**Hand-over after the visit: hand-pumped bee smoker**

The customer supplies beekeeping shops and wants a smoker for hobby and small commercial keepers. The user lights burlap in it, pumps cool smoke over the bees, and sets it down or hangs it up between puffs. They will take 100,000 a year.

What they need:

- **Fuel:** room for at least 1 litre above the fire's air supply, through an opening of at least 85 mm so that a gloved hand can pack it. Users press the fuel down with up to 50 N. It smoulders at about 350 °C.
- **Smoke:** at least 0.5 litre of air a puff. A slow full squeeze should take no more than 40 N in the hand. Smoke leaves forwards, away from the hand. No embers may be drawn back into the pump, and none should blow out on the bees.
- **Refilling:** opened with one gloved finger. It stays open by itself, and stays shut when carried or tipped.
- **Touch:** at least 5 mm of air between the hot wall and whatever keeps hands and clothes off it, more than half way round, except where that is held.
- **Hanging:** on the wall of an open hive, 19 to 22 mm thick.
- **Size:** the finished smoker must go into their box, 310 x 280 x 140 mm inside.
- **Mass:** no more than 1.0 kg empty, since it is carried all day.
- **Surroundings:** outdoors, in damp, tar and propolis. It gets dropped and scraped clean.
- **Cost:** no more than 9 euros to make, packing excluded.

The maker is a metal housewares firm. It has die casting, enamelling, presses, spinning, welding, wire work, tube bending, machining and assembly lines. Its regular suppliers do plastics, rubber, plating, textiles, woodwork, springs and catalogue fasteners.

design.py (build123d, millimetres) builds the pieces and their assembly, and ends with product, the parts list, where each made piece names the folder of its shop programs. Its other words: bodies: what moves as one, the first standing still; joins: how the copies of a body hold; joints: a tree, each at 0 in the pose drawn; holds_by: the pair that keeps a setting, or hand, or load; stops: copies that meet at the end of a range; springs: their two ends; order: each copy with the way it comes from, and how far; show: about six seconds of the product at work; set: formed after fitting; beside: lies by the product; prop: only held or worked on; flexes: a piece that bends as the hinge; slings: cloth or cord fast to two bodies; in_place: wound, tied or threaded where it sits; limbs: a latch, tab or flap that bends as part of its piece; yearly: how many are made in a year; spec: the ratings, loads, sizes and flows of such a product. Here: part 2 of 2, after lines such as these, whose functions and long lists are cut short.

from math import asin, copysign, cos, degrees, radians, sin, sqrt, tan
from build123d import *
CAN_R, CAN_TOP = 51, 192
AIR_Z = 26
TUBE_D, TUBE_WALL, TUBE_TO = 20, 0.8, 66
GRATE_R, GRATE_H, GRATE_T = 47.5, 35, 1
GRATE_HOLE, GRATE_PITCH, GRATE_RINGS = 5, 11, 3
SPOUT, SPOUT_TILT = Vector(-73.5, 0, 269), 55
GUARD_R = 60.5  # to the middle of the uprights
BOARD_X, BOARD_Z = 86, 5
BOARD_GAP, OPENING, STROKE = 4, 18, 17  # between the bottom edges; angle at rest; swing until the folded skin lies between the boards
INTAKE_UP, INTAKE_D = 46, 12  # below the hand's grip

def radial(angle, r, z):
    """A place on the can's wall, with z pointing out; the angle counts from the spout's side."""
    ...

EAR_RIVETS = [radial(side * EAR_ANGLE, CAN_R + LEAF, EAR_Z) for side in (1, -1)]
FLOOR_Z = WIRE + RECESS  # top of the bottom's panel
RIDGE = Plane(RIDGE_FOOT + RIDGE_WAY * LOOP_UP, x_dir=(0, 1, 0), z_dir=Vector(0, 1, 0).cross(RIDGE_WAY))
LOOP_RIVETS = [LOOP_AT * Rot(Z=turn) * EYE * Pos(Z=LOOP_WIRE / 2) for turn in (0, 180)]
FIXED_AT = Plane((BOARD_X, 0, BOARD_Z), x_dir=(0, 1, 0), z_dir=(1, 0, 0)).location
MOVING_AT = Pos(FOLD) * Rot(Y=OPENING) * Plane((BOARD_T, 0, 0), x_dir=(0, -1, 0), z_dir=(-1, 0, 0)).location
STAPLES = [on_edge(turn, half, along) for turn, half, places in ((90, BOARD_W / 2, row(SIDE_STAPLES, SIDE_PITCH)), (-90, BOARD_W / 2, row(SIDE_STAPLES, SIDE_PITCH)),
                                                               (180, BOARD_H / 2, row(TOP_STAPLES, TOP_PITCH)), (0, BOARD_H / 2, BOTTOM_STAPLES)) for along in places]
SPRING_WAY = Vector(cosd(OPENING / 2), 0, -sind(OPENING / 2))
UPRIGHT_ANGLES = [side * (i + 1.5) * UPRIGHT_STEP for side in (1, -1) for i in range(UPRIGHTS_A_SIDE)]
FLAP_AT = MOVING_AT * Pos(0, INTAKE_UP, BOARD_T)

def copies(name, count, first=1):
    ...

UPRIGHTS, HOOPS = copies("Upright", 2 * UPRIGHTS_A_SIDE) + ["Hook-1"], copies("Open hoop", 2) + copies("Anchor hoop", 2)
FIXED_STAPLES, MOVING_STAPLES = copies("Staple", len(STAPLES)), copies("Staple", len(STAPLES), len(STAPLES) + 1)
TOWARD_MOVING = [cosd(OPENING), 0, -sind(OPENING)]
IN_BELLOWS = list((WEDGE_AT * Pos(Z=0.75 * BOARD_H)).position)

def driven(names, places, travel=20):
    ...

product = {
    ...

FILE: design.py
    "order": [
        {"put": ["Barrel-1"]},
        {"put": ["Bottom-1"], "from": [0, 0, -1], "travel": 20},
        {"put": ["Bracket-1"], "from": [1, 0, 0], "travel": 40},
        {"put": ["Air tube-1"], "path": [[-CAN_R, 0, 0], [0, 0, CAN_TOP]]},
        {"put": ["Can leaf-1"], "from": [-1, 0, 0], "travel": 30},
        *driven(copies("Can rivet", 2), EAR_RIVETS),
        {"put": ["Grate-1"], "from": [0, 0, 1], "travel": 200},
        {"group": "guard", "steps": [
            {"put": HOOPS},
            *driven(UPRIGHTS, [radial(angle, GUARD_R, 0) for angle in [*UPRIGHT_ANGLES, 0]])]},
        {"put": ["@guard"], "from": [0, 0, -1], "travel": 170},  # the anchor hoops are held open to pass the wings
        {"group": "lid", "steps": [
            {"put": ["Cone-1"]},
            {"put": ["Collar-1"], "from": [0, 0, -1], "travel": 20},
            {"put": ["Pull loop-1"], "from": list(RIDGE.z_dir), "travel": 30},
            *driven(copies("Loop rivet", 2), LOOP_RIVETS),
            {"put": ["Screen-1"], "from": [0, 0, -1], "travel": 40},
            {"put": ["Lid leaf-1"], "from": [-1, 0, 0], "travel": 20},
            {"put": copies("Lid rivet", 2), "from": [-1, 0, 0], "travel": 20}]},
        {"put": ["@lid"], "from": [0, 0, 1], "travel": 30},  # its window drops over the can leaf's tongue, which is then curled
        {"group": "moving board", "steps": [
            {"put": ["Moving board-1"]},
            *driven(["Flap-1", "Flap staple-1"], [FLAP_AT, FLAP_AT])]},
        {"group": "bellows", "steps": [
            {"put": ["Fixed board-1"]},
            {"put": ["Eyelet-1"], "from": [-1, 0, 0], "travel": 20},
            {"put": ["Spring-1"], "from": list(SPRING_WAY), "travel": 20},
            {"put": ["@moving board"], "from": list(SPRING_WAY), "travel": 40},
            {"put": ["Skin-1"], "in_place": "wound"},
            {"put": ["Edge strip-1"], "from": [-1, 0, 0], "travel": 20},
            {"put": ["Edge strip-2"], "from": TOWARD_MOVING, "travel": 20},
            *driven(FIXED_STAPLES + MOVING_STAPLES, [at * place for at in (FIXED_AT, MOVING_AT) for place in STAPLES])]},
        {"put": ["@bellows"], "from": [1, 0, 0], "travel": 40},
        {"put": copies("Screw", 4), "from": [-1, 0, 0], "travel": 15},  # with an angle driver, between guard and board
        {"put": ["Burlap-1"], "from": [0, 0, 1], "travel": 30},
    ],
    "spec": {
        "size": [None, None, 275], "grams": 1000,
        "hot": {"Grate-1": 350},
        "loads": [{"on": "Hook-1", "newtons": 12, "way": [0, 0, 1]}, {"joint": "squeeze", "newtons": 40}, {"on": "Grate-1", "newtons": 50, "way": [0, 0, -1], "at": [GRATE_PITCH / 2, 0, FLOOR_Z + GRATE_H + GRATE_T]}],
        "flows": [{"of": "air", "bar": 0.02, "in": IN_BELLOWS, "out": [BOARD_X + 1, 0, AIR_Z], "bore": 7},
                  {"of": "air", "bar": 0, "in": [TUBE_TO - 2, 0, AIR_Z], "out": list(SPOUT + (3, 0, -2)), "bore": 9},
                  {"of": "air", "bar": 0, "in": list((MOVING_AT * Pos(0, INTAKE_UP, 2)).position), "out": IN_BELLOWS, "open": {"intake": 20}, "shut": {"intake": 0}, "bore": 3}],
    },
    "beside": ["Burlap-1"],
    "show": [{"move": {"lid": 120}, "seconds": 1.2}, {"move": {"lid": 0}, "seconds": 1.2},
             *[{"move": {"squeeze": STROKE}, "seconds": 0.5}, {"move": {"squeeze": 0, "intake": 15}, "seconds": 0.6}, {"move": {"intake": 0}, "seconds": 0.1}] * 3],
}
